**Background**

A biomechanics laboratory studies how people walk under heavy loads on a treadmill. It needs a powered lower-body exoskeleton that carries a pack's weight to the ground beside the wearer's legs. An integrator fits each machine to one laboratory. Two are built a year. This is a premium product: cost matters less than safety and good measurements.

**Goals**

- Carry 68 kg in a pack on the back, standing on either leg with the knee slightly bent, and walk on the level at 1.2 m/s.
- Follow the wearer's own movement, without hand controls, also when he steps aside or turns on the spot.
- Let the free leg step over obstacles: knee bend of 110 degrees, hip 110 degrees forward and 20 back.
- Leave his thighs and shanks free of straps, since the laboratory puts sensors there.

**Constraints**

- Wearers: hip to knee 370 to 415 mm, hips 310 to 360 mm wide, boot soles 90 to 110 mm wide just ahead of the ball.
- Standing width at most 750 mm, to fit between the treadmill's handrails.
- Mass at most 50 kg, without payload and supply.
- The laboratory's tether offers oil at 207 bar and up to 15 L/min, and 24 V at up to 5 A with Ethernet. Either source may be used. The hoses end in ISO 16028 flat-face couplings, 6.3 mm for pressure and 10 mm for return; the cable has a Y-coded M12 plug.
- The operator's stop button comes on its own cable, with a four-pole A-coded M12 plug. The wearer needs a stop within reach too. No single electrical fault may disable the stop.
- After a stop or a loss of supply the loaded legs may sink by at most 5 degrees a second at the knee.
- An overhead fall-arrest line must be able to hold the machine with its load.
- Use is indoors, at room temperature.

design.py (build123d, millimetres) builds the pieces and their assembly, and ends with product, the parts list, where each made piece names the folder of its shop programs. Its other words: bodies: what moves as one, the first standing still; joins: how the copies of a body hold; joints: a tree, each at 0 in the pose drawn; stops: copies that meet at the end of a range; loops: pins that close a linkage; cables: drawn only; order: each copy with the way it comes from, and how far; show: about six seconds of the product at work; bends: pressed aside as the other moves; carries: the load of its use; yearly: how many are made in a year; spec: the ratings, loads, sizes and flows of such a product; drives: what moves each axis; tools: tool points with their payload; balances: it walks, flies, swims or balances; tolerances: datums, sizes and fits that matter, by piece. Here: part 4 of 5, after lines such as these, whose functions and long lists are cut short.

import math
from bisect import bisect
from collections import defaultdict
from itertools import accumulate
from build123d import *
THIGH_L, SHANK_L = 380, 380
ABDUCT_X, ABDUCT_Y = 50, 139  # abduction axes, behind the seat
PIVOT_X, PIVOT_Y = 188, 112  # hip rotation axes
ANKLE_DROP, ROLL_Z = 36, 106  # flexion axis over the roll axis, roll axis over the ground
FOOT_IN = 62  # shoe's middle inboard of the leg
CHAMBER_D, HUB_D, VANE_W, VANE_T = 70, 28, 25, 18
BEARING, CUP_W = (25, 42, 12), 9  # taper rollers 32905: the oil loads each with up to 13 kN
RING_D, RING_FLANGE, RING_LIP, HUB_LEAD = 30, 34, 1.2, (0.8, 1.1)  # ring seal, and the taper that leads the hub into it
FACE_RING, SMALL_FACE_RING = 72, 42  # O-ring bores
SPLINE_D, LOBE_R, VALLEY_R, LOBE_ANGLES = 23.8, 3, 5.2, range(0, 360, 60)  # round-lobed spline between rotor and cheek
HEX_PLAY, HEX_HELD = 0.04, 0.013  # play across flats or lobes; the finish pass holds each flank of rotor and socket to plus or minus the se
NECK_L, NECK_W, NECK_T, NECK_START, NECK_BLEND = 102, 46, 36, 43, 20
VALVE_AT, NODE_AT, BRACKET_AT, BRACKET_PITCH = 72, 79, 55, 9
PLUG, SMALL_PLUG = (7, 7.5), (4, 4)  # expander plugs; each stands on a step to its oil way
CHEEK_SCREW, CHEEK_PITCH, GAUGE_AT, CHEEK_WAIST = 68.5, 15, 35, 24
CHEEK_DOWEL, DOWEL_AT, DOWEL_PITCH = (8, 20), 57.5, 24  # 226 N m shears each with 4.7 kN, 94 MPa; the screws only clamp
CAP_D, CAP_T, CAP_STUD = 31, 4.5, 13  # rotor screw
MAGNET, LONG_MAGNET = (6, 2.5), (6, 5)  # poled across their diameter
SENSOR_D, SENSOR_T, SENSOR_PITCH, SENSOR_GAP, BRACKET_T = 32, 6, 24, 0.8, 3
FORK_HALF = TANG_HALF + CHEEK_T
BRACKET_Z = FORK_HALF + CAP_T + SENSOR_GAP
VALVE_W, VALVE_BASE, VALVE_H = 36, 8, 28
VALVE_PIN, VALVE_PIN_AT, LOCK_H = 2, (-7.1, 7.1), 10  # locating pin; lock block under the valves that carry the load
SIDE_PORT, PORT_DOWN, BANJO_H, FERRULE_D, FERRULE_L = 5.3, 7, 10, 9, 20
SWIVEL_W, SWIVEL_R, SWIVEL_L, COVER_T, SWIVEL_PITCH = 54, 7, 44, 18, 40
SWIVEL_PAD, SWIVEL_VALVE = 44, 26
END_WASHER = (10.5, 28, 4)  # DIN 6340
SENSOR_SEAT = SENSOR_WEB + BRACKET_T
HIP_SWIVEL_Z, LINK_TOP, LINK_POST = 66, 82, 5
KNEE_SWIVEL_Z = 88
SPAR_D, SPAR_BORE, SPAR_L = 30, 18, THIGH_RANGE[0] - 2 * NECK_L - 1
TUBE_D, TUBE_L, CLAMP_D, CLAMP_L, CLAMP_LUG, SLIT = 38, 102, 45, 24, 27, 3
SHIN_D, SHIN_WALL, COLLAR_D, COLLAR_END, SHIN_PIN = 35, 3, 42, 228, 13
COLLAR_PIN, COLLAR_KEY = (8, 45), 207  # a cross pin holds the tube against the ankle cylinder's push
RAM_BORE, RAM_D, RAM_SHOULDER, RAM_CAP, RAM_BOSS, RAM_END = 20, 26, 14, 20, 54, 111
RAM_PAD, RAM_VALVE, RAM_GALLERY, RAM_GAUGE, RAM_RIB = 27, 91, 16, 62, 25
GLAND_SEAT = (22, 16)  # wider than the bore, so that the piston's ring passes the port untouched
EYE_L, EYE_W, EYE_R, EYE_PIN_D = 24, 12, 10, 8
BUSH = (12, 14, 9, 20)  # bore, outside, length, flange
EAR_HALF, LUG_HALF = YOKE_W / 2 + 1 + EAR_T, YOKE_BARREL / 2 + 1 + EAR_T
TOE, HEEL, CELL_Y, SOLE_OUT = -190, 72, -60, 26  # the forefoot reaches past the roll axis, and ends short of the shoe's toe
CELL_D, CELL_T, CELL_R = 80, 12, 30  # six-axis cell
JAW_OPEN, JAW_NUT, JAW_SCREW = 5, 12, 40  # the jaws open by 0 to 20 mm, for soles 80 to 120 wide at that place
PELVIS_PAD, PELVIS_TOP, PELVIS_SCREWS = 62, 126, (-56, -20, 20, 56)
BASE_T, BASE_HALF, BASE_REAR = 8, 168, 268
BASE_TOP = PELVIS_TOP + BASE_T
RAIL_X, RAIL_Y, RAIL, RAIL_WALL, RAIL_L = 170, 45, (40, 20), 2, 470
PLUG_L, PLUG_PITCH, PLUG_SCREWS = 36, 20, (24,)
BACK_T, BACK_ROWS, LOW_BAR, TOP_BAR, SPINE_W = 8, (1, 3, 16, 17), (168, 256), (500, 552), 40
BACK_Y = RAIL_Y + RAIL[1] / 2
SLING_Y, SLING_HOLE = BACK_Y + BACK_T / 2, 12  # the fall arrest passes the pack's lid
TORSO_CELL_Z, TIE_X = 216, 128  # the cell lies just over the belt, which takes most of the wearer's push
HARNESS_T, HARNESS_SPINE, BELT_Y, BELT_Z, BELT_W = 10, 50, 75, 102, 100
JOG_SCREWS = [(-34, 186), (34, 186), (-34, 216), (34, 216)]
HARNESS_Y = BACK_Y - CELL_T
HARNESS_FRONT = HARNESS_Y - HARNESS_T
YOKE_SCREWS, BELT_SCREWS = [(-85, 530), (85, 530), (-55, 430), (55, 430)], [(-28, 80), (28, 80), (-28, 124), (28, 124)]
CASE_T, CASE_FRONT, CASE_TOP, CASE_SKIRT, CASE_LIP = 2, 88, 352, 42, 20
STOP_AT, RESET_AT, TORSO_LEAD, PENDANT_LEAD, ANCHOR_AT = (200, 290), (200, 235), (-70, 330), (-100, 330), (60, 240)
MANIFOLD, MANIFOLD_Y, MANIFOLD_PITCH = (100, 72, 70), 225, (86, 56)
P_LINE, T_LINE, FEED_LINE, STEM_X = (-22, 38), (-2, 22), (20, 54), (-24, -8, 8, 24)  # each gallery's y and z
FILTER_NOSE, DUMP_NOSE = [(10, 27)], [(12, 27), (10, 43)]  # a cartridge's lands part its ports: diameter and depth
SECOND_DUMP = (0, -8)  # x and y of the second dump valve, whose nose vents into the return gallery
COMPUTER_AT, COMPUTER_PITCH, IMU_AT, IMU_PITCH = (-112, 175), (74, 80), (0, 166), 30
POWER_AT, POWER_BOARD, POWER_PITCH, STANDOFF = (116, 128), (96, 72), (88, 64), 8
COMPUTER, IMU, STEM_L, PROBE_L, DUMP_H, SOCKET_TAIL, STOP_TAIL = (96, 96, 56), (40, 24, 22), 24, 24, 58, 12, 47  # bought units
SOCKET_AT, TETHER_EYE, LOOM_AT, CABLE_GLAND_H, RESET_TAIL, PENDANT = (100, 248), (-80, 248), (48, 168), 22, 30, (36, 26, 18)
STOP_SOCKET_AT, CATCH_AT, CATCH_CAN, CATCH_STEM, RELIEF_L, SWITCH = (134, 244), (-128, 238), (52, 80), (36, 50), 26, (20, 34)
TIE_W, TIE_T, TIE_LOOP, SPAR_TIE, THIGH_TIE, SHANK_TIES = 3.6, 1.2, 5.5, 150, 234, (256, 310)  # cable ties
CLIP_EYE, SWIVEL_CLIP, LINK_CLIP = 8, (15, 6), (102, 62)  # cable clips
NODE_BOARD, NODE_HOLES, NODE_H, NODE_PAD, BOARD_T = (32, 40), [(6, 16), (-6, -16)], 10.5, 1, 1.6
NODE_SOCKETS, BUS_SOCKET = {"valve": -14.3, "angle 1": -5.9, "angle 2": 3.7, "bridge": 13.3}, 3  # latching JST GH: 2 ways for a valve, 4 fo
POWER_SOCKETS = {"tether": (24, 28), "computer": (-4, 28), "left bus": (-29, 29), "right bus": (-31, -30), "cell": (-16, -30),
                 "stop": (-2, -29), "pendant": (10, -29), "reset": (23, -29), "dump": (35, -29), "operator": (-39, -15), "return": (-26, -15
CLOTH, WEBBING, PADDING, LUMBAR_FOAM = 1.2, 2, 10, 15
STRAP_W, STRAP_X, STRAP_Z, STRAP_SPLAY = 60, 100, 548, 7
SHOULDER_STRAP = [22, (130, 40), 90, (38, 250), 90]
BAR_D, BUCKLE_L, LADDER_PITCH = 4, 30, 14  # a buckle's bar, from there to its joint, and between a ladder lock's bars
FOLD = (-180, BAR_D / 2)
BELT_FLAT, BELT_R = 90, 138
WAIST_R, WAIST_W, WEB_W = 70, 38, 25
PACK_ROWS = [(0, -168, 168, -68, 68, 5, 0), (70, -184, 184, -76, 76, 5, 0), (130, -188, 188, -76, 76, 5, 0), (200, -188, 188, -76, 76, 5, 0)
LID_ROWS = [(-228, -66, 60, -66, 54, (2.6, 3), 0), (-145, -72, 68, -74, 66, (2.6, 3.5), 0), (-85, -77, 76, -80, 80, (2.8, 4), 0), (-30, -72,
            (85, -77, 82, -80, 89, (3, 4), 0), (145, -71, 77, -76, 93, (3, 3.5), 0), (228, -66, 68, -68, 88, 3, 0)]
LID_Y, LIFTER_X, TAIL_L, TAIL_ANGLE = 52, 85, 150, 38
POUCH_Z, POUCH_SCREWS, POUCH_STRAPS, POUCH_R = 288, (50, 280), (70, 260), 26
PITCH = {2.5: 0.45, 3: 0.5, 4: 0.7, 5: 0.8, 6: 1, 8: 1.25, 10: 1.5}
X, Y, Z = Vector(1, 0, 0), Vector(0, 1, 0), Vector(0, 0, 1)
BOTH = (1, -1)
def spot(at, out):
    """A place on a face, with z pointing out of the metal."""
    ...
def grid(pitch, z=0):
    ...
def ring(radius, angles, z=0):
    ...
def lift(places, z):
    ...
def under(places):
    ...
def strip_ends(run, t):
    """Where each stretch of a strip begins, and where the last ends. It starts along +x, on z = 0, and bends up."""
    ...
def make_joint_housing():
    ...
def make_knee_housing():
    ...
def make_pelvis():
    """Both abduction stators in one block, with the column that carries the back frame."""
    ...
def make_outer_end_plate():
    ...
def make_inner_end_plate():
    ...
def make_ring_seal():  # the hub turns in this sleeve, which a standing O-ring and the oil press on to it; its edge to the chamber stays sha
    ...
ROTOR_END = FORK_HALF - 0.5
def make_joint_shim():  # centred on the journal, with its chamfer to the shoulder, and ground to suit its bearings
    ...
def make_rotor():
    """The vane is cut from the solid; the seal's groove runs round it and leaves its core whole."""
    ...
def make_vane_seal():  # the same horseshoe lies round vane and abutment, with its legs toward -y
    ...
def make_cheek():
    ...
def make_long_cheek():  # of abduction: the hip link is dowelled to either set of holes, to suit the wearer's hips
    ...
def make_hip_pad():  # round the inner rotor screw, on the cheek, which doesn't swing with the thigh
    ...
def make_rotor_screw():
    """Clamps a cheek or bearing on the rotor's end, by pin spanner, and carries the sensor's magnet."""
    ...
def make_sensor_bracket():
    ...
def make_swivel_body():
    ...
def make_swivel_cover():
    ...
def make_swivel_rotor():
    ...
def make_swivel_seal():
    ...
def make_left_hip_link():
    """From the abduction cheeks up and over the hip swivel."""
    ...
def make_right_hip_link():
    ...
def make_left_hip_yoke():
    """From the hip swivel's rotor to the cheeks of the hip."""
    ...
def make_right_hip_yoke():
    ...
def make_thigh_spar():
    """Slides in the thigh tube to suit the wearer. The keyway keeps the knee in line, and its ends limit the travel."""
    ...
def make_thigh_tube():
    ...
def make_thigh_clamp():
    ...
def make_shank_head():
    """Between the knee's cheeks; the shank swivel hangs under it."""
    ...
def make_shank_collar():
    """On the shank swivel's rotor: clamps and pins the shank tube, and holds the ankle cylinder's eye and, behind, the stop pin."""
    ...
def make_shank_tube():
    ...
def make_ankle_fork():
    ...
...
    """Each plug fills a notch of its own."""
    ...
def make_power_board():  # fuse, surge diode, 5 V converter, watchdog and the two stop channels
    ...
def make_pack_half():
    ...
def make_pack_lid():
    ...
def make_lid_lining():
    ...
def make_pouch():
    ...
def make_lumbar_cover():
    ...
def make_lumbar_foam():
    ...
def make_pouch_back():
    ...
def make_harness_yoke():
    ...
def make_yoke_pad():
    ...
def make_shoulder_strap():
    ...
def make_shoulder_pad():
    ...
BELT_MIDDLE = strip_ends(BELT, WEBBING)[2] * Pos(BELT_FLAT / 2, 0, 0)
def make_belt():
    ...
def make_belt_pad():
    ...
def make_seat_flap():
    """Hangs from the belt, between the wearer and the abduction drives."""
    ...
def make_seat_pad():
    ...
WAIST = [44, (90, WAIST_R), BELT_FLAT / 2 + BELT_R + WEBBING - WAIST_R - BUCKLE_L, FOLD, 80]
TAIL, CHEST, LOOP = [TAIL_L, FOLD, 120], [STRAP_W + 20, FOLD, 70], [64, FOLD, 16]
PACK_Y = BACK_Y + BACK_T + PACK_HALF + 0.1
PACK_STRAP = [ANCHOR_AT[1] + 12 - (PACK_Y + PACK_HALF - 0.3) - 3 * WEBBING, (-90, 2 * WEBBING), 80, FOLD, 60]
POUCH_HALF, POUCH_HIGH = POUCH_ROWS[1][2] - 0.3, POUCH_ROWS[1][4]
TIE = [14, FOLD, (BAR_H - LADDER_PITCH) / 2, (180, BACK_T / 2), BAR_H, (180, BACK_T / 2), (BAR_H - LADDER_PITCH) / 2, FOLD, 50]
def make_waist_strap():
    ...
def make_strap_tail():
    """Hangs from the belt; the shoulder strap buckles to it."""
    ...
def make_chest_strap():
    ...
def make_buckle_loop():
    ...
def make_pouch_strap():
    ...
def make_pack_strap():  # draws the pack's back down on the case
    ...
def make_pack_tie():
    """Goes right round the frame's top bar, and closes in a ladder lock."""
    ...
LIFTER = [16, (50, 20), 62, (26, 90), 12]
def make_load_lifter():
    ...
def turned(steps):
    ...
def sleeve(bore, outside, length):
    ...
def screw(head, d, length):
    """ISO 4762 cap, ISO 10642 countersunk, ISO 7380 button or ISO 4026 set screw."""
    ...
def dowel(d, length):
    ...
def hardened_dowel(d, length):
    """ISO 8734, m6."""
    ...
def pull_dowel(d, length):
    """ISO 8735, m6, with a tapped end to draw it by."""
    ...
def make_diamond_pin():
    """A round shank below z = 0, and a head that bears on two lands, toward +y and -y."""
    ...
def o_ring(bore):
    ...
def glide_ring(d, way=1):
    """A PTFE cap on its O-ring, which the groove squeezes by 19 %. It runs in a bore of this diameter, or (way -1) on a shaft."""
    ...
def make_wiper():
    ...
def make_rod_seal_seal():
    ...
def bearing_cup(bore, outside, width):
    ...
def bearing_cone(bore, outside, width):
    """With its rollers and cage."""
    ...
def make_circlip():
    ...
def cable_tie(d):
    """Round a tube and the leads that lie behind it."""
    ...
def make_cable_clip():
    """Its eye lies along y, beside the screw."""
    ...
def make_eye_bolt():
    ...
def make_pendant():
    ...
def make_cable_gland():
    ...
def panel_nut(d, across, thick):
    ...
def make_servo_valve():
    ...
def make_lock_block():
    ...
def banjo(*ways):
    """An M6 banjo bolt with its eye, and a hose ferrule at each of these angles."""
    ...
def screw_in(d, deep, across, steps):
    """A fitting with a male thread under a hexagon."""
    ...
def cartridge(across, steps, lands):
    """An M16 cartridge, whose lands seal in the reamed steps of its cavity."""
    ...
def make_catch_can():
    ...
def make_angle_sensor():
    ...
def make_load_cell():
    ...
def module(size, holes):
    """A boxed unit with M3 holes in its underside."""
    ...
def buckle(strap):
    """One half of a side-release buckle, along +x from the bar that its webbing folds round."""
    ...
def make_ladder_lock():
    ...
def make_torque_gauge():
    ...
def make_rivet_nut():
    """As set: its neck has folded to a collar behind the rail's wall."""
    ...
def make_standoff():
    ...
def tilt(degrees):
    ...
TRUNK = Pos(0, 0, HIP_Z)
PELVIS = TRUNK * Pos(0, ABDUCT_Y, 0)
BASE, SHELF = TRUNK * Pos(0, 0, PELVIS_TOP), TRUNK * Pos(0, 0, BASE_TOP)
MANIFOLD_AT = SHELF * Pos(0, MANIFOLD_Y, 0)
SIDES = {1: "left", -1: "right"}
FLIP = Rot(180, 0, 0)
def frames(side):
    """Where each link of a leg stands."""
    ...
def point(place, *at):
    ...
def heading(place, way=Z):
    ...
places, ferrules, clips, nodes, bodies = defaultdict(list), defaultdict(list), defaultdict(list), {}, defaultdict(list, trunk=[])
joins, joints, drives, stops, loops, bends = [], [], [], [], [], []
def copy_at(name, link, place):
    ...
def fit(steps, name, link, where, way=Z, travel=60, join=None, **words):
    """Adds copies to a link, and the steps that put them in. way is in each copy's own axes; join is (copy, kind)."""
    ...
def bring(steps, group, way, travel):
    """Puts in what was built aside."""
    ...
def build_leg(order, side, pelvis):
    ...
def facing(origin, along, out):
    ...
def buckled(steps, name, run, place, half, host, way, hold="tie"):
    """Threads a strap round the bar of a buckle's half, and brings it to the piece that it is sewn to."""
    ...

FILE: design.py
def build_back(order):
    t, frame, block = "trunk", [], []
    fit(frame, "Frame base", t, BASE)
    at = MANIFOLD_AT
    manifold = fit(block, "Manifold", t, at)
    fit(block, "Plug 7", t, lift([at * place for place, depth in CROSS_WAYS], -PLUG[1]), join=(manifold, "press"))
    fit(block, "Hose stem", t, [at * p for line in MANIFOLD_STEMS for p in line])
    for name, place in (("Return relief", RELIEF_AT), ("Return switch", SWITCH_AT), ("Tether coupling", INLET_AT), ("Return coupling", OUTLET_AT), ("Filter", FILTER_AT), ("Dump valve", DUMP_AT), ("Dump valve", SECOND_AT), ("Accumulator", ACCUMULATOR_AT)):
        fit(block, name, t, at * place)
    bring(frame, block, [0, 0, 1], 90)
    fit(frame, "Screw M6x20", t, under([at * p for p in grid(MANIFOLD_PITCH, -BASE_T)]))
    for name, where, holes in (("Computer", COMPUTER_AT, grid(COMPUTER_PITCH)), ("Inertial sensor", IMU_AT, IMU_HOLES)):
        fit(frame, name, t, SHELF * Pos(*where))
        fit(frame, "Screw M3x14", t, under([BASE * Pos(*where) * p for p in holes]))
    posts = [SHELF * Pos(*POWER_AT) * p for p in grid(POWER_PITCH)]
    fit(frame, "Standoff", t, posts)
    fit(frame, "Power board", t, SHELF * Pos(*POWER_AT, STANDOFF))
    fit(frame, "Screw M3x6", t, lift(posts, STANDOFF + BOARD_T))
    fit(frame, "Tether socket", t, BASE * Pos(*SOCKET_AT) * FLIP)
    fit(frame, "Stop socket", t, BASE * Pos(*STOP_SOCKET_AT) * FLIP)
    fit(frame, "Catch can", t, BASE * Pos(*CATCH_AT) * FLIP)
    fit(frame, "Eye bolt", t, BASE * Pos(*TETHER_EYE) * FLIP)
    fit(frame, "Cable gland", t, [SHELF * Pos(k * LOOM_AT[0], LOOM_AT[1]) for k in BOTH])
    rails = [SHELF * Pos(k * RAIL_X, RAIL_Y) for k in BOTH]
    fit(frame, "Rail plug", t, rails)
    fit(frame, "Screw M6x20", t, under([rail * p * Pos(0, 0, -BASE_T) for rail in rails for p in PLUG_HOLES]))
    for k, rail in zip(BOTH, rails):
        tube = []
        side_rail = fit(tube, "Side rail", t, rail)
        fit(tube, "Rivet nut", t, [rail * spot((k * RAIL[0] / 2, 0, POUCH_Z - BASE_TOP + z), k * X) for z in POUCH_SCREWS], travel=15, join=(side_rail, "stake"))
        bring(frame, tube, [0, 0, 1], 60)
    fit(frame, "Button screw M5x10", t, [rail * spot((k * RAIL[0] / 2, 0, z), k * X) for k in BOTH for rail in rails for z in PLUG_SCREWS], travel=15)
    spine, cell = [], facing((0, BACK_Y, TORSO_CELL_Z), X, -Y)
    back_plate = fit(spine, "Back plate", t, facing((0, BACK_Y + BACK_T, 0), X, -Y))
    fit(spine, "Load cell", t, cell)
    fit(spine, "Sunk screw M5x16", t, under([cell * p * Pos(0, 0, -BACK_T) for p in CELL_LOW]))
    bring(frame, spine, [0, 1, 0], 25)
    fit(frame, "Screw M5x10", t, [rail * p for rail in rails for p in RAIL_SCREWS])
    bring(order, frame, [0, 0, 1], 120)
    fit(order, "Screw M8x22", t, [SHELF * Pos(x, ABDUCT_Y) for x in PELVIS_SCREWS])

    walls = []
    case = fit(walls, "Case", t, TRUNK)
    fit(walls, "Clinch nut", t, under([TRUNK * p * Pos(0, 0, -CASE_T) for p in LID_HOLES]), travel=10, join=(case, "press"))
    for name, where in (("Stop button", STOP_AT), ("Reset button", RESET_AT)):
        button = TRUNK * spot((-CASE_HALF, *where), -X)
        fit(walls, name, t, button)
        fit(walls, f"{name} nut", t, button * Pos(0, 0, -CASE_T) * FLIP)
    for x, z in (TORSO_LEAD, PENDANT_LEAD):
        lead_in = TRUNK * spot((x, CASE_FRONT + CASE_T, z), Y)
        fit(walls, "Cable gland", t, lead_in)
        fit(walls, "Gland nut", t, lead_in * Pos(0, 0, -CASE_T) * FLIP)
    bring(order, walls, [0, 0, 1], 320)
    fit(order, "Button screw M4x10", t, lift([BASE * p for p in CASE_HOLES], CASE_T), travel=15)
    walls = []
    case = fit(walls, "Case lid", t, TRUNK)
    fit(walls, "Clinch nut", t, under([TRUNK * p for p in ANCHOR_HOLES]), travel=10, join=(case, "press"))
    bring(order, walls, [0, 0, 1], 60)
    fit(order, "Button screw M4x6", t, lift([TRUNK * p for p in LID_HOLES], CASE_T), travel=15)
    fit(order, "Button screw M4x10", t, lift([BASE * p for p in REAR_HOLES], CASE_T), travel=15)

    fit(order, "Harness plate", t, facing((0, HARNESS_Y, 0), X, -Y))
    fit(order, "Sunk screw M5x20", t, [cell * p * Pos(0, 0, CELL_T + HARNESS_T) for p in CELL_TOP])
    fit(order, "Belt bracket", t, TRUNK, -Y, 90)
    fit(order, "Button screw M5x12", t, [TRUNK * spot((x, JOG_Y, z), -Y) for x, z in JOG_SCREWS], travel=15)
    return back_plate


def build_pack(order, back_plate):
    t, bag, floor = "trunk", [], CASE_TOP + CASE_T
    half = fit(bag, "Pack half", t, facing((0, PACK_Y, floor - 0.3), Z, -Y))
    rear = fit(bag, "Pack half", t, facing((0, PACK_Y, floor - 0.3), Z, Y), join=(half, "sew"))
    anchors = [facing((k * ANCHOR_AT[0], ANCHOR_AT[1] + 12, floor + WEBBING), -Y, -Z) for k in BOTH]
    for anchor in anchors:
        top = anchor * strip_ends(PACK_STRAP, WEBBING)[PACK_STRAP.index(FOLD)] * Pos(2 * BUCKLE_L + LOOP[0], 0, 0)
        buckled(bag, "Buckle loop", LOOP, top * Rot(0, 0, 180), "Buckle plug", rear, -Z, "sew")
    bring(order, bag, [0, 0, 1], 300)
    for anchor in anchors:
        buckled(order, "Pack strap", PACK_STRAP, anchor, "Buckle socket", None, -X)
    seats = under([anchor * Pos(12, 0, 0) for anchor in anchors])
    fit(order, "Washer M4", t, seats, travel=12)
    fit(order, "Button screw M4x10", t, lift(seats, 0.8), travel=15)
    for k in BOTH:
        middle = facing((k * TIE_X, BACK_Y - BAR_D, sum(TOP_BAR) / 2), Z, -Y)
        lock = fit(order, "Ladder lock", t, middle, travel=20)
        tie = fit(order, "Pack tie", t, middle * Pos(LADDER_PITCH / 2 + TIE[0], 0, BAR_D / 2) * Rot(0, 0, 180), join=(lock, "tie"), in_place="threaded")
        joins.extend([[tie, half, "sew"], [tie, back_plate, "tie"]])
    for k in BOTH:
        at = facing((k * (RAIL_X + RAIL[0] / 2), RAIL_Y, POUCH_Z), Z, k * X)
        panel = fit(order, "Pouch back", t, at)
        fit(order, "Button screw M4x10", t, [at * Pos(x, 0, WEBBING) for x in POUCH_SCREWS])
        pouch = fit(order, "Pouch", t, at * Pos(0, 0, WEBBING), join=(panel, "sew"))
        for x in POUCH_STRAPS:
            band = at * Pos(x, 0, WEBBING) * Rot(0, 0, 90)
            lock = fit(order, "Ladder lock", t, band * Pos(0, 0, POUCH_HIGH + BAR_D), travel=20)
            ends = [band * Plane(origin=(j * (POUCH_HALF + WEBBING), 0, 0), x_dir=Z, z_dir=-j * X).location for j in BOTH]
            joins.extend([strap, pouch, "sew"] for strap in fit(order, "Pouch strap", t, ends, join=(lock, "tie"), in_place="threaded"))
    return half


def strap_at(side):
    """Where a shoulder strap starts on the yoke."""
    return TRUNK * Pos(side * STRAP_X, HARNESS_FRONT - WEBBING, STRAP_Z) * Rot(0, -side * STRAP_SPLAY, 0) * Plane(origin=(0, 0, 0), x_dir=Z, z_dir=-Y).location


STRAP_ENDS = strip_ends(SHOULDER_STRAP, WEBBING)
PENDANT_AT = strap_at(-1) * STRAP_ENDS[2] * Pos(SHOULDER_STRAP[2] / 2, 0, 0) * FLIP
LID_Z = CASE_TOP + CASE_T + PACK_ROWS[-1][0] - LID_ROWS[2][3] - 4


def build_harness(order, pack):
    t, harness, lid, at = "trunk", [], [], facing((0, HARNESS_FRONT, 0), X, -Y)
    yoke = fit(harness, "Harness yoke", t, at)
    fit(harness, "Yoke pad", t, at * Pos(0, 0, WEBBING), join=(yoke, "glue"))
    for k, half in zip(BOTH, ("Buckle socket", "Buckle plug")):
        start = strap_at(k)
        strap = fit(harness, "Shoulder strap", t, start, join=(yoke, "sew"))
        fit(harness, "Shoulder pad", t, start * Pos(0, 0, WEBBING), Y, 70, join=(strap, "glue"))
        buckled(harness, "Buckle loop", LOOP, start * STRAP_ENDS[-1] * Pos(LOOP[2] - LOOP[0], 0, -WEBBING), "Buckle plug", strap, -Z, "sew")
        buckled(harness, "Chest strap", CHEST, start * STRAP_ENDS[-2] * Pos(WEB_W, 0, -WEBBING) * Rot(0, 0, 90 * k) * Pos(-STRAP_W / 2, 0, 0), half, strap, -Z)
    halves = [copy_at("Pendant", t, PENDANT_AT), copy_at("Pendant knob", t, PENDANT_AT * Pos(0, 0, PENDANT[2]))]
    harness.append({"put": halves, "from": heading(PENDANT_AT), "travel": 30})
    joins.append([halves[0], strap, "glue"])  # by hook-and-loop tape, so that the wearer can set it where his hand finds it
    bring(order, harness, [0, -1, 0], 100)
    seats = [at * Pos(x, z, WEBBING) for x, z in YOKE_SCREWS]
    fit(order, "Washer M5", t, seats, travel=14)
    fit(order, "Button screw M5x10", t, lift(seats, 1), travel=20)
    lining_copy = fit(lid, "Lid lining", t, TRUNK * Pos(0, LID_Y, LID_Z))
    top = fit(lid, "Pack lid", t, TRUNK * Pos(0, LID_Y, LID_Z), join=(lining_copy, "sew"))
    fit(lid, "Load lifter", t, [facing((k * LIFTER_X, LID_Y + LID_ROWS[2][1] - WEBBING + 0.4, LID_Z - 57), Z, Y) * strip_ends(LIFTER, WEBBING)[2].inverse() for k in BOTH], join=(top, "sew"), in_place="threaded")
    bring(order, lid, [0, 0, 1], 100)
    joins.append([lining_copy, pack, "sew"])

    waist, at = [], facing((0, BELT_Y, BELT_Z), X, -Y)
    belt = fit(waist, "Belt", t, at * BELT_MIDDLE.inverse())
    pad = fit(waist, "Belt pad", t, at * BELT_MIDDLE.inverse() * Pos(0, 0, WEBBING), Y, 120, join=(belt, "glue"))
    seat = facing((0, BELT_Y + WEBBING, 0), X, -Y)
    flap = fit(waist, "Seat flap", t, seat, -Z, join=(belt, "sew"))
    fit(waist, "Seat pad", t, seat * Pos(0, 0, WEBBING), join=(flap, "glue"))
    for k in BOTH:
        tail_at = TRUNK * Pos(k * BELT_FLAT / 2, BELT_Y - BELT_R - WEBBING, BELT_Z) * Rot(0, 0, -k * TAIL_ANGLE) * Plane(origin=(0, BELT_R + 2 * WEBBING - 0.3, 0), x_dir=-Z, z_dir=-Y).location
        buckled(waist, "Strap tail", TAIL, tail_at, "Buckle socket", belt, -Z)
    bring(order, waist, [0, -1, 0], 250)
    seats = [at * Pos(x, z - BELT_Z, WEBBING) for x, z in BELT_SCREWS]
    fit(order, "Washer M5", t, seats, travel=20)
    fit(order, "Button screw M5x8", t, lift(seats, 1), travel=20)
    fit(order, "Lumbar foam", t, at * Pos(0, 0, WEBBING + PADDING), join=(pad, "glue"))  # foam and cover hold by hook-and-loop tape, and peel off the belt's screws
    fit(order, "Lumbar cover", t, at * Pos(0, 0, WEBBING + PADDING), join=(pad, "glue"))
    wing, start = BELT_FLAT / 2 + BELT_R + 2 * WEBBING, BELT_Y - BELT_R - WEBBING - 5
    for k, half in zip(BOTH, ("socket", "plug")):
        buckled(order, "Waist strap", WAIST, facing((k * wing, start, BELT_Z - 22), -Y, -k * X), f"Waist buckle {half}", belt, -Z)


order = []
pelvis_copy = fit(order, "Pelvis", "trunk", PELVIS)
for leg in BOTH:
    build_leg(order, leg, pelvis_copy)
build_harness(order, build_pack(order, build_back(order)))


# ---------------------------------------------------------------- hoses and leads

HOSE, BRAID, THIN_HOSE = (7, "black rubber"), (7, "stainless steel"), (6, "black rubber")
BUS, LEAD, SLING, LID_CORD = (3.5, "dark grey rubber"), (2, "black rubber"), (3, "stainless steel"), (2.5, "#23251f fabric")
SENSOR_X = BRACKET_Z + BRACKET_T + SENSOR_T / 2
CAP_R, CAP_Z = VALVE_W / 2 - 1, 18  # where a valve's lead leaves its cap

# Oil: 207 bar, 15 L/min from the laboratory's pump, which has the main relief valve, the cooler and the tank. It passes the small coupling, filter and both dump valves,
#   and returns by the large coupling. If that isn't latched, a switch on the return gallery trips the stop at 15 bar; the gallery's relief valve then passes
#   what the accumulator holds, 0.05 L, through a hose into the catch can. The eye bolt takes the tether's pull.
#   A pair of DN3 hoses feeds each abduction valve; a pair of DN4 runs down each leg by the banjos of hip rotation, hip, knee and shank rotation to the ankle.
#   Each servo valve sets the pressure across its drive. Under those of abduction, hip, knee and ankle lies a lock block, whose checks the supply holds open.
#   Without supply they shut and the legs go on carrying the load; the orifice lets them sink at about 3 degrees a second, and the relief valves take a blow.
#   The ankle's cylinder has unlike sides, so its block relieves and refills each side from the return line: it gives way at 7.5 kN, and stays at 240 bar.
# 24 V, 3 A: tether socket to the power board's fuse. From there the computer (15 W, with Ethernet from the tether and the inertial sensor on its own lead).
# 5 V, 2 A: converter on the power board. It runs with CAN in the bus cables to the torso cell, and down each leg by hip, thigh and shank node to the foot cell (0.8 A a leg).
# 3.3 V, 0.15 A: regulator on each node, for its processor, angle sensors and bridges.
# Hip node: abduction and hip rotation valves and angles, abduction and hip gauges. Thigh node: hip and knee valves and angles.
# Shank node: shank and ankle valves; shank, ankle and roll angles; knee gauge and ankle pressure. A valve takes 40 mA from one of the node's two DRV8837.
# Gauges: the half bridges on a joint's two cheeks are linked to one bridge, so that side moments cancel; each is read at two stations, which gives the moment at the axis.
# Stop: two loops run through the operator's button (by a cable and socket of their own), the button on the case, the wearer's pendant and the return switch,
#   each to a relay on the power board. The first switches a fused 24 V and the second 0 V, so a short between them blows that fuse and stops the machine.
#   A relay holds itself, picks up only with the reset button, and drops when the computer's beat stops; the computer reads each loop and each relay, and stops if they differ.
#   Each relay feeds one of the two dump valves in series (24 V, 0.6 A each), by one cable of four cores. Either valve without current shuts off the inlet and vents accumulator and hoses, and the lock blocks close.
#   A transistor after each relay lets the computer open either valve alone, for the check at each start; the ankles' pressure sensors show whether the other one shuts.
cables = []


def run(kind, start, *stations):
    """A hose or lead. Its two ends are (link, place, the way that it leaves there); the stations between are (link, place)."""
    *between, (link, place, way) = stations
    through = [start, *between, (link, place, -way)]
    cables.append({"d": kind[0], "finish": kind[1], "through": [[s[0], *([round(v, 3) for v in part] for part in s[1:])] for s in through]})


def power_socket(name):
    return "trunk", (SHELF * Pos(*POWER_AT, STANDOFF + BOARD_T) * Pos(*POWER_SOCKETS[name])).position, Z


def stations(side):
    """Places on each link, with x outward. Those of the hip link are measured from the middle of the hips, like the trunk's."""
    at = frames(side) | {"hip link": TRUNK}

    def on(link):
        def station(x, y, z, way=None):
            place = ("trunk" if link == "trunk" else f"{SIDES[side]} {link}", (at[link] * Pos(side * x, y, z)).position)
            return (*place, Vector(heading(at[link], (side * way.X, way.Y, way.Z))).normalized()) if way else place
        return station
    return [on(link) for link in ("trunk", "hip link", "hip yoke", "thigh", "shank head", "shank", "cylinder", "foot")]

def wire_leg(side):
    trunk, link, yoke, thigh, head, shank, ram, foot = stations(side)
    name, outward = SIDES[side], side * X

    def socket(body, way, kind):
        """The node's socket of this kind on the edge that faces this way."""
        place = nodes[f"{name} {body}"]
        edge = Y if kind == "bus" else X
        k = math.copysign(1, Vector(heading(place, edge)).dot(way))
        spot_on = Pos(-k * BUS_SOCKET, k * NODE_BOARD[1] / 2, NODE_LEADS) if kind == "bus" else Pos(k * NODE_BOARD[0] / 2, NODE_SOCKETS[kind], NODE_LEADS)
        return f"{name} {body}", (place * spot_on).position, Vector(heading(place, k * edge))

    def clipped(body, i, way):
        """Through a clip's eye, going this way."""
        place = clips[f"{name} {body}"][i]
        k = math.copysign(6, Vector(heading(place, Y)).dot(way))
        return [(f"{name} {body}", (place * Pos(CLIP_EYE, y, NODE_LEADS)).position) for y in (0, k)]

    def tied(x):
        upper, lower = [shank(x, SHIN_D / 2 + (1.2 if x else 2.2), -z) for z in SHANK_TIES]
        return [upper, shank(1.2 * x, SHIN_D / 2 + 8, -sum(SHANK_TIES) / 2), lower]

    def stem(x, line):
        return trunk(x, MANIFOLD_Y + line[0], BASE_TOP - STEM_L, -Z)

    # Oil. Housings and valves are alike on both legs, so pressure runs down the outside of the left leg and the inside of the right.
    # Each hose and lead is long enough for both ends of its joint's travel, and for the wide hips; those at the knee lie along its sides, near the axis.
    # The braided pair bows behind the thigh, and is made in two lengths, each for half of the thigh's range.
    to_seat = [[trunk(13, 202, 34), trunk(12, 203, -22), trunk(8, 190, -41), trunk(15, 168, -50)],
               [trunk(8, 229, 20), trunk(19, 209, -44), trunk(17, 170, -66), trunk(8, 137, -66), trunk(15, 121, -55)]]
    to_pivot = {(1, 0): [trunk(36, 202, 85), trunk(66, 182, 80), trunk(79, 147, 87), link(83, 102, 62), link(102, 89, 48)],
                (1, 1): [trunk(31, 228, 79), trunk(66, 214, 51), trunk(74, 196, 51), link(89, 148, 52), link(102, 136, 44)],
                (-1, 0): [trunk(30, 209, 80), trunk(71, 209, 54), trunk(82, 194, 49), link(92, 151, 49), link(109, 137, 48)],
                (-1, 1): [trunk(37, 219, 84), trunk(67, 198, 77), trunk(82, 152, 82), link(83, 105, 60), link(102, 89, 40)]}
    to_hip = {1: [link(153, 95, -36), link(178, 120, -98), thigh(10, 109, -106), thigh(27, 62, -80)],
              -1: [link(153, 142, -52), link(163, 138, -122), thigh(-42, 98, -138), thigh(-26, 51, -84)]}
    down_thigh = {1: [thigh(26, 7, -130), thigh(35, 30, -190), thigh(27, 6, -252)], -1: [thigh(-27, 17, -126), thigh(-26, 35, -189), thigh(-26, 7, -260)]}
    past_knee = {1: [thigh(36, -47, -324), thigh(60, -41, -348), thigh(66, -25, -355), head(62, -6, -5), head(52, -15, -34), head(34, -31, -62)],
                 -1: [thigh(-33, -49, -328), thigh(-49, -45, -358), thigh(-50, -23, -374), head(-46, -12, -15), head(-37, -27, -47)]}
    down_shank = {1: [shank(38, -49, -169), shank(37, -55, -196)], -1: [shank(-34, -41, -171), shank(-35, -48, -197)]}
    for i, line in enumerate((P_LINE, T_LINE)):
        seat, pivot, hip, knee, turn, ankle = [ferrules[f"{name} {joint}"][i] for joint in ("abduction", "hip rotation", "hip", "knee", "shank rotation", "ankle")]
        outer = side * BOTH[i]
        run(THIN_HOSE, stem(STEM_X[2], line), *to_seat[i], seat[0])
        run(HOSE, stem(STEM_X[3], line), *to_pivot[side, i], pivot[0])
        run(HOSE, pivot[1], *to_hip[outer], hip[1])
        run(BRAID, hip[0], *down_thigh[outer], knee[0])
        run(HOSE, knee[1], *past_knee[outer], turn[0])
        run(HOSE, turn[1], *down_shank[outer], ankle[0])

    # Bus
    hole_x, hole_y = LOOM_AT
    spar_y, tube_y = SPAR_D / 2, TUBE_D / 2
    to_hole = [trunk(84, 160, 173), trunk(62, 165, 183)] if side > 0 else [trunk(-74, 104, 174), trunk(-10, 128, 200), trunk(36, 158, 189)]
    through_gland = [trunk(hole_x, hole_y, z) for z in (BASE_TOP + CABLE_GLAND_H + 8, BASE_TOP + CABLE_GLAND_H / 2, PELVIS_TOP - 2)]
    run(BUS, power_socket(f"{name} bus"), *to_hole, *through_gland, trunk(54, 176, 106), trunk(74, 198, 102), trunk(98, 216, 84), link(115, 206, 62), link(122, 185, 62), link(137, 175, 69), *clipped("hip link", 0, outward), link(192, 165, 74), link(215, 142, 88), link(220, 121, 84), socket("hip link", Z, "bus"))
    run(BUS, socket("hip link", -Z, "bus"), *clipped("hip link", 1, Y), link(220, 154, -4), link(220, 170, -60), link(214, 160, -132), thigh(6, 97, -156), thigh(5, 51, -118), thigh(3, 29, -127),
        thigh(1.5, spar_y + 2.3, -SPAR_TIE), thigh(6, 40, -184), thigh(1.5, tube_y + 2.3, -THIGH_TIE), thigh(2, 26, -261), socket("thigh", Z, "bus"))
    run(BUS, socket("thigh", -Z, "bus"), thigh(-11, 38, -346), thigh(-36, 43, -355), thigh(-49, 38, -386), head(-45, 40, -47), head(-16, 39, -67), socket("shank head", Z, "bus"))
    run(BUS, socket("shank head", -Z, "bus"), *clipped("shank head", 0, -Z), head(-17 * side, 34, -160), shank(-16 * side, 32, -190), shank(-12 * side, 35, -224), *tied(0), shank(2, 29, -337), foot(-13, 40, 130), foot(-12, 42, 70), foot(-13, 23, 29), foot(-18, -8, 18),
        foot(CELL_D / 2 * tilt(45)[0] - FOOT_IN, CELL_Y + CELL_D / 2 * tilt(45)[1], SOLE_TOP + CELL_T / 2, X + Y))

    # Links between the gauges of a joint's two cheeks
    gauge_x, sensor_r, locked, gauge_at = FORK_HALF - 0.2, SENSOR_D / 2, LOCK_H + CAP_Z, GAUGE_AT + 5
    run(LEAD, link(ABDUCT_X + gauge_at, ABDUCT_Y + gauge_x, 0, X + Y - Z), link(104, 182, -12), link(112, 174, -22), link(114, 138, -24), link(112, 104, -22), link(101, 95, -11), link(ABDUCT_X + gauge_at, ABDUCT_Y - gauge_x, 0, X - Y - Z))
    run(LEAD, yoke(gauge_x, gauge_at, 0, X + Y + Z), yoke(41, 48, 13), yoke(33, 55, 24), yoke(-1, 58, 25), yoke(-34, 57, 23), yoke(-42, 49, 13), yoke(-gauge_x, gauge_at, 0, Y + Z - X))
    run(LEAD, head(gauge_x, 0, -gauge_at, X - Y - Z), head(41, -14, -52), head(30, -28, -58), head(-1, -32, -58), head(-29, -28, -58), head(-41, -15, -52), head(-gauge_x, 0, -gauge_at, -X - Y - Z))

    # Hip node
    run(LEAD, trunk(ABDUCT_X + CAP_R, ABDUCT_Y, -PELVIS_PAD - locked, X), trunk(92, 156, -78), trunk(106, 190, -34), link(164, 180, 15), link(212, 150, 28), socket("hip link", Y, "valve"))
    run(LEAD, trunk(ABDUCT_X, ABDUCT_Y + SENSOR_X, sensor_r, Z), trunk(59, 193, 30), trunk(88, 210, 22), link(124, 205, 20), link(166, 182, 38), link(212, 150, 38), socket("hip link", Y, "angle 1"))
    run(LEAD, link(ABDUCT_X + GAUGE_AT, ABDUCT_Y + gauge_x, 0, X + Y + Z), link(112, 180, 14), link(162, 172, 47), link(211, 148, 57), socket("hip link", Y, "bridge"))
    run(LEAD, link(PIVOT_X - SWIVEL_PAD - CAP_Z, PIVOT_Y, HIP_SWIVEL_Z - SWIVEL_VALVE + CAP_R, Z), link(131, 104, 68), link(157, 84, 62), link(192, 78, 48), link(215, 83, 34), socket("hip link", -Y, "valve"))
    run(LEAD, link(PIVOT_X + sensor_r, PIVOT_Y, HIP_SWIVEL_Z + SENSOR_SEAT + SENSOR_T / 2, X), link(214, 111, 78), link(228, 100, 75), link(226, 85, 57), socket("hip link", -Y, "angle 2"))
    run(LEAD, yoke(gauge_x, GAUGE_AT, 0, X + Z), yoke(44, 39, 19), yoke(32, 49, 45), link(230, 77, 61), socket("hip link", -Y, "bridge"))

    # Thigh node
    valve_y = NECK_W / 2 + locked
    run(LEAD, thigh(0, valve_y, -VALVE_AT - CAP_R, -Z), thigh(-5, 36, -114), thigh(-2, spar_y + 1.6, -SPAR_TIE), thigh(-21, 33, -190), thigh(-2, tube_y + 1.6, -THIGH_TIE), thigh(-14, 28, -259), thigh(-27, 30, -277), socket("thigh", -outward, "valve"))
    run(LEAD, thigh(0, -valve_y, VALVE_AT + CAP_R - THIGH_L, Z), thigh(10, -42, -281), thigh(29, -18, -284), thigh(34, 8, -291), thigh(28, 23, -292), socket("thigh", outward, "valve"))
    run(LEAD, thigh(SENSOR_X, 0, -sensor_r, -Z), thigh(SENSOR_X, 0, -58), thigh(34, 10, -91), thigh(16, 21, -124), thigh(4.4, spar_y + 0.8, -SPAR_TIE), thigh(24, 31, -190), thigh(4.4, tube_y + 0.8, -THIGH_TIE),
        thigh(15, 27, -259), thigh(28, 29, -282), socket("thigh", outward, "angle 1"))
    run(LEAD, thigh(SENSOR_X, 0, sensor_r - THIGH_L, Z), thigh(SENSOR_X, 0, -324), thigh(40, 11, -310), thigh(29, 24, -306), socket("thigh", outward, "angle 2"))

    # Shank node
    run(LEAD, head(-CAP_R, -SWIVEL_PAD - CAP_Z, -KNEE_SWIVEL_Z - SWIVEL_VALVE, -X), head(-31, -52, -116), head(-35, -20, -121), head(-31, 21, -124), socket("shank head", -outward, "valve"))
    run(LEAD, ram(CAP_R, -RAM_PAD - locked, -RAM_VALVE, X), ram(36, -41, -76), shank(40, -26, -208), shank(35, 11, -166), head(32, 28, -137), socket("shank head", outward, "valve"))
    run(LEAD, ram(0, -RAM_PAD - PROBE_L, -RAM_GAUGE, -Y), ram(-9, -62, -57), ram(-30, -51, -48), ram(-41, -14, -35), shank(-36, 0, -172), head(-38, 26, -130), head(-29, 32, -103), socket("shank head", -outward, "bridge"))
    run(LEAD, head(gauge_x, 0, -GAUGE_AT, X + Y - Z), head(41, 12, -52), head(37, 24, -80), head(28, 30, -93), socket("shank head", outward, "bridge"))
    run(LEAD, head(0, sensor_r, SENSOR_SEAT + SENSOR_T / 2 - KNEE_SWIVEL_Z, Y), head(0, SWIVEL_W / 2, SENSOR_SEAT + 4 - KNEE_SWIVEL_Z), head(12, 39, -78), head(27, 37, -94), socket("shank head", outward, "angle 2"))
    run(LEAD, shank(EAR_HALF + SENSOR_T / 2, 0, sensor_r - SHANK_L, Z), shank(22, 20, -345), *tied(3.2)[::-1], shank(19, 42, -218), shank(27, 37, -166), head(28, 32, -126), socket("shank head", outward, "angle 1"))
    run(LEAD, foot(0, LUG_HALF + SENSOR_T / 2, ROLL_Z + sensor_r, Z), foot(4, 32, 140), shank(1, 32, -337), *tied(-3.2)[::-1], shank(-1, 42, -208), shank(-20, 36, -166), head(-31, 32, -128), socket("shank head", -outward, "angle 1"))


def wire_back():
    trunk, computer_x = stations(1)[0], COMPUTER_AT[0] + COMPUTER[0] / 2

    def into_case(x, z):
        return [trunk(x, CASE_FRONT + y, z) for y in (-12, 8, CABLE_GLAND_H + 6)]

    run(BUS, trunk(*SOCKET_AT, PELVIS_TOP + SOCKET_TAIL, Z), trunk(106, 242, 189), trunk(118, 215, 211), trunk(136, 169, 193), power_socket("tether"))
    run(BUS, trunk(*STOP_SOCKET_AT, PELVIS_TOP + SOCKET_TAIL, Z), trunk(135, 243, 192), trunk(126, 214, 228), trunk(84, 128, 204), power_socket("operator"))
    run(BUS, trunk(MANIFOLD[0] / 2 + SWITCH[1] - 6, MANIFOLD_Y + FEED_LINE[0], BASE_TOP + T_LINE[1] + SWITCH[0] / 2, Z), trunk(79, 241, 200), trunk(86, 205, 222), trunk(94, 130, 196), power_socket("return"))
    run(HOSE, trunk(0, MANIFOLD_Y + FEED_LINE[0], BASE_TOP - RELIEF_L, -Z), trunk(-3, 254, 82), trunk(-26, 267, 68), trunk(-58, 250, 72), trunk(CATCH_AT[0] + CATCH_STEM[0], CATCH_AT[1], PELVIS_TOP - CATCH_STEM[1], X))
    run(BUS, trunk(computer_x, 142, 178, X), trunk(10, 144, 186), trunk(92, 151, 191), power_socket("computer"))
    run(LEAD, trunk(-IMU[0] / 2, IMU_AT[1], BASE_TOP + 14, -X), trunk(-36, 175, 155), trunk(-45, 183, 162), trunk(computer_x, 186, 166, X))
    dump_top = BASE_TOP + MANIFOLD[2] + DUMP_H
    run(BUS, trunk(OUTLET_X + 3, MANIFOLD_Y + FEED_LINE[0], dump_top, Z), trunk(50, 216, 283), trunk(137, 119, 218), power_socket("dump"))
    run(LEAD, trunk(SECOND_DUMP[0], MANIFOLD_Y + SECOND_DUMP[1], dump_top, Z), trunk(10.5, 231, dump_top + 18), trunk(OUTLET_X - 3, MANIFOLD_Y + FEED_LINE[0], dump_top, Z))
    run(BUS, trunk(STOP_TAIL - CASE_HALF, *STOP_AT, X), trunk(-50, 180, 284), trunk(99, 116, 211), power_socket("stop"))
    run(BUS, trunk(RESET_TAIL - CASE_HALF, *RESET_AT, X), trunk(-50, 176, 240), trunk(117, 126, 214), power_socket("reset"))
    run(BUS, trunk(-CELL_D / 2 * tilt(45)[0], BACK_Y - CELL_T / 2, TORSO_CELL_Z + CELL_D / 2 * tilt(45)[1], Z - X), trunk(-52, 48, 276), trunk(-68, 56, 317),
        *into_case(*TORSO_LEAD), trunk(-44, 134, 316), trunk(20, 116, 262), trunk(89, 104, 192), power_socket("cell"))
    run(BUS, ("trunk", (PENDANT_AT * Pos(-PENDANT[0] / 2, 0, 5)).position, Vector(heading(PENDANT_AT, -X))), trunk(-104, -35, 611), trunk(-111, -2, 616), trunk(-109, 35, 600), trunk(-103, 49, 560), trunk(-100, 50, 400), trunk(-100, 59, 346),
        *into_case(*PENDANT_LEAD), trunk(-66, 143, 324), trunk(30, 126, 284), trunk(113, 104, 214), power_socket("pendant"))

    # A sling leads from the frame's eye up through the lid, where the overhead line takes it; a cord lies across the lid's front
    eye_z, top = TOP_BAR[1] + 22, LID_Z + LID_ROWS[4][4]
    up = [(12, eye_z + 11), (3, eye_z + 38), (2.6, LID_Z), (3, top), (15, top + 30)]
    run(SLING, trunk(0, SLING_Y, eye_z, -Y), *[trunk(0, SLING_Y - y, z) for y, z in up], trunk(0, SLING_Y, top + 45), *[trunk(0, SLING_Y + y, z) for y, z in up[::-1]], trunk(0, SLING_Y, eye_z, Y))
    run(LID_CORD, trunk(-68, -14, 630, X - Y / 10), trunk(12, -16, 639), trunk(60, -20, 646), trunk(86, -28, 650), trunk(120, -22, 658), trunk(160, -18, 674), trunk(206, -5, 697, -2 * X - Y - Z))


for leg in BOTH:
    wire_leg(leg)
wire_back()


def copies(name, piece):
    return [place * piece for place in places[name]]


if __name__ == "__main__":
    assembly = Compound(children=[
        *copies("Pelvis", make_pelvis()),  # Pelvis
        *copies("Joint housing", make_joint_housing()),  # Joint housing
        *copies("Knee housing", make_knee_housing()),  # Knee housing
        *copies("Outer end plate", make_outer_end_plate()),  # Outer end plate
        *copies("Inner end plate", make_inner_end_plate()),  # Inner end plate
        *copies("Ring seal", make_ring_seal()),  # Ring seal
        *copies("Rotor", make_rotor()),  # Rotor
        *copies("Vane seal", make_vane_seal()),  # Vane seal
        *copies("Joint shim", make_joint_shim()),  # Joint shim
        *copies("Cheek", make_cheek()),  # Cheek
        *copies("Long cheek", make_long_cheek()),  # Long cheek
        *copies("Hip pad", make_hip_pad()),  # Hip pad
        *copies("Rotor screw", make_rotor_screw()),  # Rotor screw
        *copies("Sensor bracket", make_sensor_bracket()),  # Sensor bracket
        *copies("Swivel body", make_swivel_body()),  # Swivel body
        *copies("Swivel cover", make_swivel_cover()),  # Swivel cover
        *copies("Swivel rotor", make_swivel_rotor()),  # Swivel rotor
        *copies("Swivel seal", make_swivel_seal()),  # Swivel seal
        *copies("Left hip link", make_left_hip_link()),  # Left hip link
        *copies("Right hip link", make_right_hip_link()),  # Right hip link
        *copies("Left hip yoke", make_left_hip_yoke()),  # Left hip yoke
        *copies("Right hip yoke", make_right_hip_yoke()),  # Right hip yoke
        *copies("Thigh spar", make_thigh_spar()),  # Thigh spar
        *copies("Thigh tube", make_thigh_tube()),  # Thigh tube
        *copies("Thigh clamp", make_thigh_clamp()),  # Thigh clamp
        *copies("Shank head", make_shank_head()),  # Shank head
        *copies("Shank collar", make_shank_collar()),  # Shank collar
        *copies("Shank tube", make_shank_tube()),  # Shank tube
        *copies("Ankle fork", make_ankle_fork()),  # Ankle fork
        *copies("Ankle yoke", make_ankle_yoke()),  # Ankle yoke
        *copies("Ankle pin", make_ankle_pin()),  # Ankle pin
        *copies("Roll pin", make_roll_pin()),  # Roll pin
        *copies("Eye pin", make_eye_pin()),  # Eye pin
        *copies("Cylinder", make_cylinder()),  # Cylinder
        *copies("Gland", make_gland()),  # Gland
        *copies("Gland cover", make_gland_cover()),  # Gland cover
        *copies("Piston", make_piston()),  # Piston
        *copies("Piston rod", make_piston_rod()),  # Piston rod
        *copies("Rod eye", make_rod_eye()),  # Rod eye
        *copies("Foot upright", make_foot_upright()),  # Foot upright
        *copies("Roll pad", make_roll_pad()),  # Roll pad
        *copies("Left sole", make_left_sole()),  # Left sole
        *copies("Right sole", make_right_sole()),  # Right sole
        *copies("Tread", make_tread()),  # Tread
        *copies("Shoe plate", make_shoe_plate()),  # Shoe plate
        *copies("Heel cup", make_heel_cup()),  # Heel cup
        *copies("Heel post", make_heel_post()),  # Heel post
        *copies("Welt clamp", make_welt_clamp()),  # Welt clamp
        *copies("Frame base", make_frame_base()),  # Frame base
        *copies("Side rail", make_side_rail()),  # Side rail
        *copies("Rail plug", make_rail_plug()),  # Rail plug
        *copies("Back plate", make_back_plate()),  # Back plate
        *copies("Harness plate", make_harness_plate()),  # Harness plate
        *copies("Belt bracket", make_belt_bracket()),  # Belt bracket
        *copies("Case", make_case()),  # Case
        *copies("Case lid", make_case_lid()),  # Case lid
        *copies("Manifold", make_manifold()),  # Manifold
        *copies("Node board", make_node_board()),  # Node board
        *copies("Node pad", make_node_pad()),  # Node pad
        *copies("Node cover", make_node_cover()),  # Node cover
        *copies("Power board", make_power_board()),  # Power board
        *copies("Pack half", make_pack_half()),  # Pack half
        *copies("Pack lid", make_pack_lid()),  # Pack lid
        *copies("Lid lining", make_lid_lining()),  # Lid lining
        *copies("Pack tie", make_pack_tie()),  # Pack tie
        *copies("Load lifter", make_load_lifter()),  # Load lifter
        *copies("Pouch", make_pouch()),  # Pouch
        *copies("Pouch back", make_pouch_back()),  # Pouch back
        *copies("Harness yoke", make_harness_yoke()),  # Harness yoke
        *copies("Yoke pad", make_yoke_pad()),  # Yoke pad
        *copies("Shoulder strap", make_shoulder_strap()),  # Shoulder strap
        *copies("Shoulder pad", make_shoulder_pad()),  # Shoulder pad
        *copies("Belt", make_belt()),  # Belt
        *copies("Belt pad", make_belt_pad()),  # Belt pad
        *copies("Seat flap", make_seat_flap()),  # Seat flap
        *copies("Seat pad", make_seat_pad()),  # Seat pad
        *copies("Lumbar foam", make_lumbar_foam()),  # Lumbar foam
        *copies("Lumbar cover", make_lumbar_cover()),  # Lumbar cover
        *copies("Waist strap", make_waist_strap()),  # Waist strap
        *copies("Strap tail", make_strap_tail()),  # Strap tail
        *copies("Chest strap", make_chest_strap()),  # Chest strap
        *copies("Buckle loop", make_buckle_loop()),  # Buckle loop
        *copies("Pack strap", make_pack_strap()),  # Pack strap
        *copies("Pouch strap", make_pouch_strap()),  # Pouch strap
        *copies("Joint bearing cup", bearing_cup(*BEARING)),  # Joint bearing cup
        *copies("Joint bearing cone", bearing_cone(*BEARING)),  # Joint bearing cone
        *copies("Circlip", make_circlip()),  # Circlip
        *copies("Ankle bush", turned([(BUSH[0], 1 - BUSH[2]), (BUSH[1], 1 - BUSH[2]), (BUSH[1], 0), (BUSH[3], 0), (BUSH[3], 0.95), (BUSH[0], 0.95)])),  # Ankle bush
        *copies("Eye bush", sleeve(EYE_PIN_D + 0.03, EYE_PIN_D + 2, EYE_W)),  # Eye bush
        *copies("Rod seal", make_rod_seal_seal()),  # Rod seal
        *copies("Wiper", make_wiper()),  # Wiper
        *copies("Face O-ring", o_ring(FACE_RING)),  # Face O-ring
        *copies("Cover O-ring", o_ring(SMALL_FACE_RING)),  # Cover O-ring
        *copies("Hub O-ring", o_ring(RING_D)),  # Hub O-ring
        *copies("Gland O-ring", o_ring(GLAND_SEAT[0] - 2.5)),  # Gland O-ring
        *copies("Swivel glide ring", glide_ring(HUB_D, -1)),  # Swivel glide ring
        *copies("Piston glide ring", glide_ring(RAM_BORE)),  # Piston glide ring
        *copies("Magnet", sleeve(0, *MAGNET)),  # Magnet
        *copies("Long magnet", sleeve(0, *LONG_MAGNET)),  # Long magnet
        *copies("Washer M5", sleeve(5.3, 10, 1)),  # Washer M5
        *copies("Washer M4", sleeve(4.3, 9, 0.8)),  # Washer M4
        *copies("End washer", sleeve(*END_WASHER)),  # End washer
        *copies("Plug 7", sleeve(0, PLUG[0] + 0.02, PLUG[1])),  # Plug 7
        *copies("Plug 4", sleeve(0, SMALL_PLUG[0] + 0.02, SMALL_PLUG[1])),  # Plug 4
        *copies("Servo valve", make_servo_valve()),  # Servo valve
        *copies("Lock block", make_lock_block()),  # Lock block
        *copies("Ankle lock block", make_lock_block()),  # Ankle lock block
        *copies("Banjo", banjo(0)),  # Banjo
        *copies("Banjo corner", banjo(0, 90)),  # Banjo corner
        *copies("Banjo tee", banjo(0, 180)),  # Banjo tee
        *copies("Hose stem", screw_in(8, 8, 11, [(FERRULE_D, 6), (FERRULE_D, STEM_L)])),  # Hose stem
        *copies("Tether coupling", screw_in(14, 10, 19, [(18, 6), (18, 26), (16, 28), (16, 44)])),  # Tether coupling
        *copies("Return coupling", screw_in(18, 10, 22, [(21, 6), (21, 28), (19.7, 30), (19.7, 48)])),  # Return coupling
        *copies("Return relief", screw_in(10, 8, 13, [(11, 6), (11, 16), (FERRULE_D, 16), (FERRULE_D, RELIEF_L)])),  # Return relief
        *copies("Return switch", screw_in(10, 8, 19, [(SWITCH[0], 6), SWITCH])),  # Return switch
        *copies("Catch can", make_catch_can()),  # Catch can
        *copies("Filter", cartridge(24, [(36, 6), (36, 86), (30, 90)], FILTER_NOSE)),  # Filter
        *copies("Dump valve", cartridge(22, [(32, 6), (32, 50), (14, 50), (14, DUMP_H)], DUMP_NOSE)),  # Dump valve
        *copies("Accumulator", screw_in(14, 10, 22, [(22, 10), (64, 14, 20), (64, 98, 22), (16, 100), (16, 108)])),  # Accumulator
        *copies("Pressure sensor", screw_in(6, 6, 11, [(10, 6), (10, PROBE_L)])),  # Pressure sensor
        *copies("Angle sensor", make_angle_sensor()),  # Angle sensor
        *copies("Torque gauge", make_torque_gauge()),  # Torque gauge
        *copies("Load cell", make_load_cell()),  # Load cell
        *copies("Computer", module(COMPUTER, grid(COMPUTER_PITCH))),  # Computer
        *copies("Inertial sensor", module(IMU, IMU_HOLES)),  # Inertial sensor
        *copies("Tether socket", screw_in(16, SOCKET_TAIL, 19, [(14, 6), (14, 9)])),  # Tether socket
        *copies("Stop socket", screw_in(16, SOCKET_TAIL, 19, [(14, 6), (14, 9)])),  # Stop socket
        *copies("Stop button", turned([(0, -STOP_TAIL), (21, -STOP_TAIL), (21, -13), (22, -13), (22, 0), (29.5, 0), (29.5, 11), (20, 11), (20, 20), (40, 20), (40, 39, 8), (0, 39)])),  # Stop button
        *copies("Stop button nut", sleeve(22, 29, 6)),  # Stop button nut
        *copies("Reset button", turned([(0, -RESET_TAIL), (14, -RESET_TAIL), (14, -12), (16, -12), (16, 0), (18, 0), (18, 2), (12, 2), (12, 4), (0, 4)])),  # Reset button
        *copies("Reset button nut", panel_nut(16, 19, 3)),  # Reset button nut
        *copies("Pendant", make_pendant()),  # Pendant
        *copies("Pendant knob", turned([(0, 0), (14, 0), (14, 5), (24, 5), (24, 13, 5), (0, 13)])),  # Pendant knob
        *copies("Cable gland", make_cable_gland()),  # Cable gland
        *copies("Gland nut", panel_nut(12, 17, 5)),  # Gland nut
        *copies("Cable clip", make_cable_clip()),  # Cable clip
        *copies("Eye bolt", make_eye_bolt()),  # Eye bolt
        *copies("Thigh tie", cable_tie(TUBE_D)),  # Thigh tie
        *copies("Spar tie", cable_tie(SPAR_D)),  # Spar tie
        *copies("Shank tie", cable_tie(SHIN_D)),  # Shank tie
        *copies("Standoff", make_standoff()),  # Standoff
        *copies("Rivet nut", make_rivet_nut()),  # Rivet nut
        *copies("Clinch nut", turned([(4, -0.9), (5.4, -0.9), (5.4, 0), (7.9, 0), (7.9, 2), (4, 2)])),  # Clinch nut
        *copies("Waist buckle socket", buckle(WAIST_W)),  # Waist buckle socket
        *copies("Waist buckle plug", buckle(WAIST_W)),  # Waist buckle plug
        *copies("Buckle plug", buckle(WEB_W)),  # Buckle plug
        *copies("Buckle socket", buckle(WEB_W)),  # Buckle socket
        *copies("Ladder lock", make_ladder_lock()),  # Ladder lock
        *copies("Thumb screw", turned([(0, -JAW_SCREW), (3.2, -JAW_SCREW), (4, 0.4 - JAW_SCREW), (4, 0), (15, 0), (16, 0.5), (16, 3.5), (15, 4), (0, 4)])),  # Thumb screw
        *copies("Button screw M4x6", screw("button", 4, 6)),  # Button screw M4x6
        *copies("Button screw M4x10", screw("button", 4, 10)),  # Button screw M4x10
        *copies("Button screw M5x8", screw("button", 5, 8)),  # Button screw M5x8
        *copies("Button screw M5x10", screw("button", 5, 10)),  # Button screw M5x10
        *copies("Button screw M5x12", screw("button", 5, 12)),  # Button screw M5x12
        *copies("Screw M2.5x6", screw("cap", 2.5, 6)),  # Screw M2.5x6
        *copies("Screw M2.5x14", screw("cap", 2.5, 14)),  # Screw M2.5x14
        *copies("Screw M3x6", screw("cap", 3, 6)),  # Screw M3x6
        *copies("Screw M3x14", screw("cap", 3, 14)),  # Screw M3x14
        *copies("Screw M3x35", screw("cap", 3, 35)),  # Screw M3x35
        *copies("Screw M4x16", screw("cap", 4, 16)),  # Screw M4x16
        *copies("Screw M4x25", screw("cap", 4, 25)),  # Screw M4x25
        *copies("Screw M5x10", screw("cap", 5, 10)),  # Screw M5x10
        *copies("Screw M5x18", screw("cap", 5, 18)),  # Screw M5x18
        *copies("Screw M5x20", screw("cap", 5, 20)),  # Screw M5x20
        *copies("Screw M5x40", screw("cap", 5, 40)),  # Screw M5x40
        *copies("Screw M5x65", screw("cap", 5, 65)),  # Screw M5x65
        *copies("Screw M6x20", screw("cap", 6, 20)),  # Screw M6x20
        *copies("Screw M8x22", screw("cap", 8, 22)),  # Screw M8x22
        *copies("Screw M10x16", screw("cap", 10, 16)),  # Screw M10x16
        *copies("Set screw M5x6", screw("set", 5, 6)),  # Set screw M5x6
        *copies("Set screw M5x8", screw("set", 5, 8)),  # Set screw M5x8
        *copies("Set screw M5x10", screw("set", 5, 10)),  # Set screw M5x10
        *copies("Sunk screw M5x16", screw("sunk", 5, 16)),  # Sunk screw M5x16
        *copies("Sunk screw M5x20", screw("sunk", 5, 20)),  # Sunk screw M5x20
        *copies("Sunk screw M5x25", screw("sunk", 5, 25)),  # Sunk screw M5x25
        *copies("Sunk screw M6x16", screw("sunk", 6, 16)),  # Sunk screw M6x16
        *copies("Sunk screw M6x20", screw("sunk", 6, 20)),  # Sunk screw M6x20
        *copies("Dowel 3x10", dowel(3, 10)),  # Dowel 3x10
        *copies("Diamond pin", make_diamond_pin()),  # Diamond pin
        *copies("Dowel 4x36", hardened_dowel(4, 36)),  # Dowel 4x36
        *copies("Dowel 5x35", dowel(5, 35)),  # Dowel 5x35
        *copies("Dowel 6x12", hardened_dowel(6, 12)),  # Dowel 6x12
        *copies("Dowel 8x45", dowel(*COLLAR_PIN)),  # Dowel 8x45
        *copies("Pull dowel", pull_dowel(*CHEEK_DOWEL)),  # Pull dowel
    ])


def thread(male, d, start, end, pitch=None):
    return {"male": male, "d": d, "pitch": pitch or PITCH[d], "from": list(start), "to": list(end)}


def made(folder, material, finish, **more):
    return {"folder": folder, "material": material, "finish": finish, **more}


def bought(name, material, finish, grams, **more):
    return {"bought": name, "material": material, "finish": finish, "grams": grams, **more}


def standard(name, **more):
    return {"bought": name, **more}

def flats(across, *middles):
    """The tolerance of a drive hexagon's six flats, round each of these places."""
    return {"features": [{"at": point(middle * flat, 0, 0, 0), "place": HEX_HELD} for middle in middles for flat in ring(across / 2, range(30, 390, 60))]}


def lobes(play, *middles):
    """The tolerance of a spline's lobes, round each of these places."""
    return {"features": [{"at": point(middle * tip, 0, 0, 0), "size": [-HEX_HELD, HEX_HELD], "position": 2 * HEX_HELD} for middle in middles for tip in ring((SPLINE_D - play) / 2, LOBE_ANGLES)]}


def stride(swinging, hip, knee, ankle, other_hip, other_knee, other_ankle, out, turn, seconds):
    """One moment of the gait, as changes from the stance."""
    a, b = SIDES[swinging], SIDES[-swinging]
    return {"move": {f"{a} hip": hip, f"{a} knee": knee, f"{a} ankle": ankle, f"{a} abduction": out, f"{a} hip rotation": turn, f"{a} shank rotation": out * 3, f"{a} ankle roll": -swinging * out,
                     f"{b} hip": other_hip, f"{b} knee": other_knee, f"{b} ankle": other_ankle, f"{b} abduction": 0, f"{b} hip rotation": 0, f"{b} shank rotation": 0, f"{b} ankle roll": 0}, "seconds": seconds}


GAIT = [(42, 64, -6, 0, 0, 0, 5, 6, 0.8), (17, -12, -26, -20, -7, 12, 2, 8, 0.7), (8, 0, -8, -20, 18, 2, 0, 0, 0.5)]

# Through the manifold: inlet to the filter's nose, filter to the first dump valve, from there to the second, from there to a pressure stem, a return stem to the outlet
OIL_WAYS = [((INLET_X, FEED_LINE[0], 13), (INLET_X, FEED_LINE[0], 30)), ((INLET_X + 12, *FEED_LINE), (OUTLET_X - 12, *FEED_LINE)),
            ((OUTLET_X, FEED_LINE[0] - 12, P_LINE[1]), (SECOND_DUMP[0] + 12, SECOND_DUMP[1], FEED_LINE[1])),
            ((SECOND_DUMP[0], SECOND_DUMP[1] - 8, P_LINE[1]), (INLET_X, P_LINE[0], 13)), ((INLET_X, T_LINE[0], 13), (OUTLET_X, FEED_LINE[0], 13))]

product = {
    "name": "Hydraulic load-carrying leg exoskeleton",
    "yearly": 2,
    "pieces": {
        "Pelvis": made("pelvis", "aluminium 7075-T6", "#2a2a2c anodised aluminium"),
        "Joint housing": made("joint_housing", "aluminium 7075-T6", "aluminium"),
        "Knee housing": made("knee_housing", "aluminium 7075-T6", "aluminium"),
        "Outer end plate": made("outer_end_plate", "aluminium 7075-T6", "aluminium"),
        "Inner end plate": made("inner_end_plate", "aluminium 7075-T6", "aluminium"),
        "Ring seal": made("ring_seal", "PTFE", "white plastic"),
        "Rotor": made("rotor", "alloy steel 42CrMo4", "steel", threads=[thread(False, 10, (0, 0, k * ROTOR_END), (0, 0, k * (ROTOR_END - CAP_STUD - 2))) for k in BOTH]),
        "Vane seal": made("vane_seal", "TPU", "#b5651d plastic"),
        "Joint shim": made("joint_shim", "alloy steel 42CrMo4", "ground steel"),
        "Cheek": made("cheek", "alloy steel 42CrMo4", "nickel"),
        "Long cheek": made("long_cheek", "alloy steel 42CrMo4", "nickel"),
        "Hip pad": made("hip_pad", "foam", "#1b1b1d fabric"),
        "Rotor screw": made("rotor_screw", "aluminium 7075-T6", "#1e1e20 anodised aluminium", threads=[thread(True, 10, (0, 0, -3), (0, 0, -CAP_STUD))]),
        "Sensor bracket": made("sensor_bracket", "aluminium 6061-T6", "aluminium"),
        "Swivel body": made("swivel_body", "aluminium 7075-T6", "#6f6c66 anodised aluminium"),
        "Swivel cover": made("swivel_cover", "aluminium 7075-T6", "#4a4a48 anodised aluminium"),
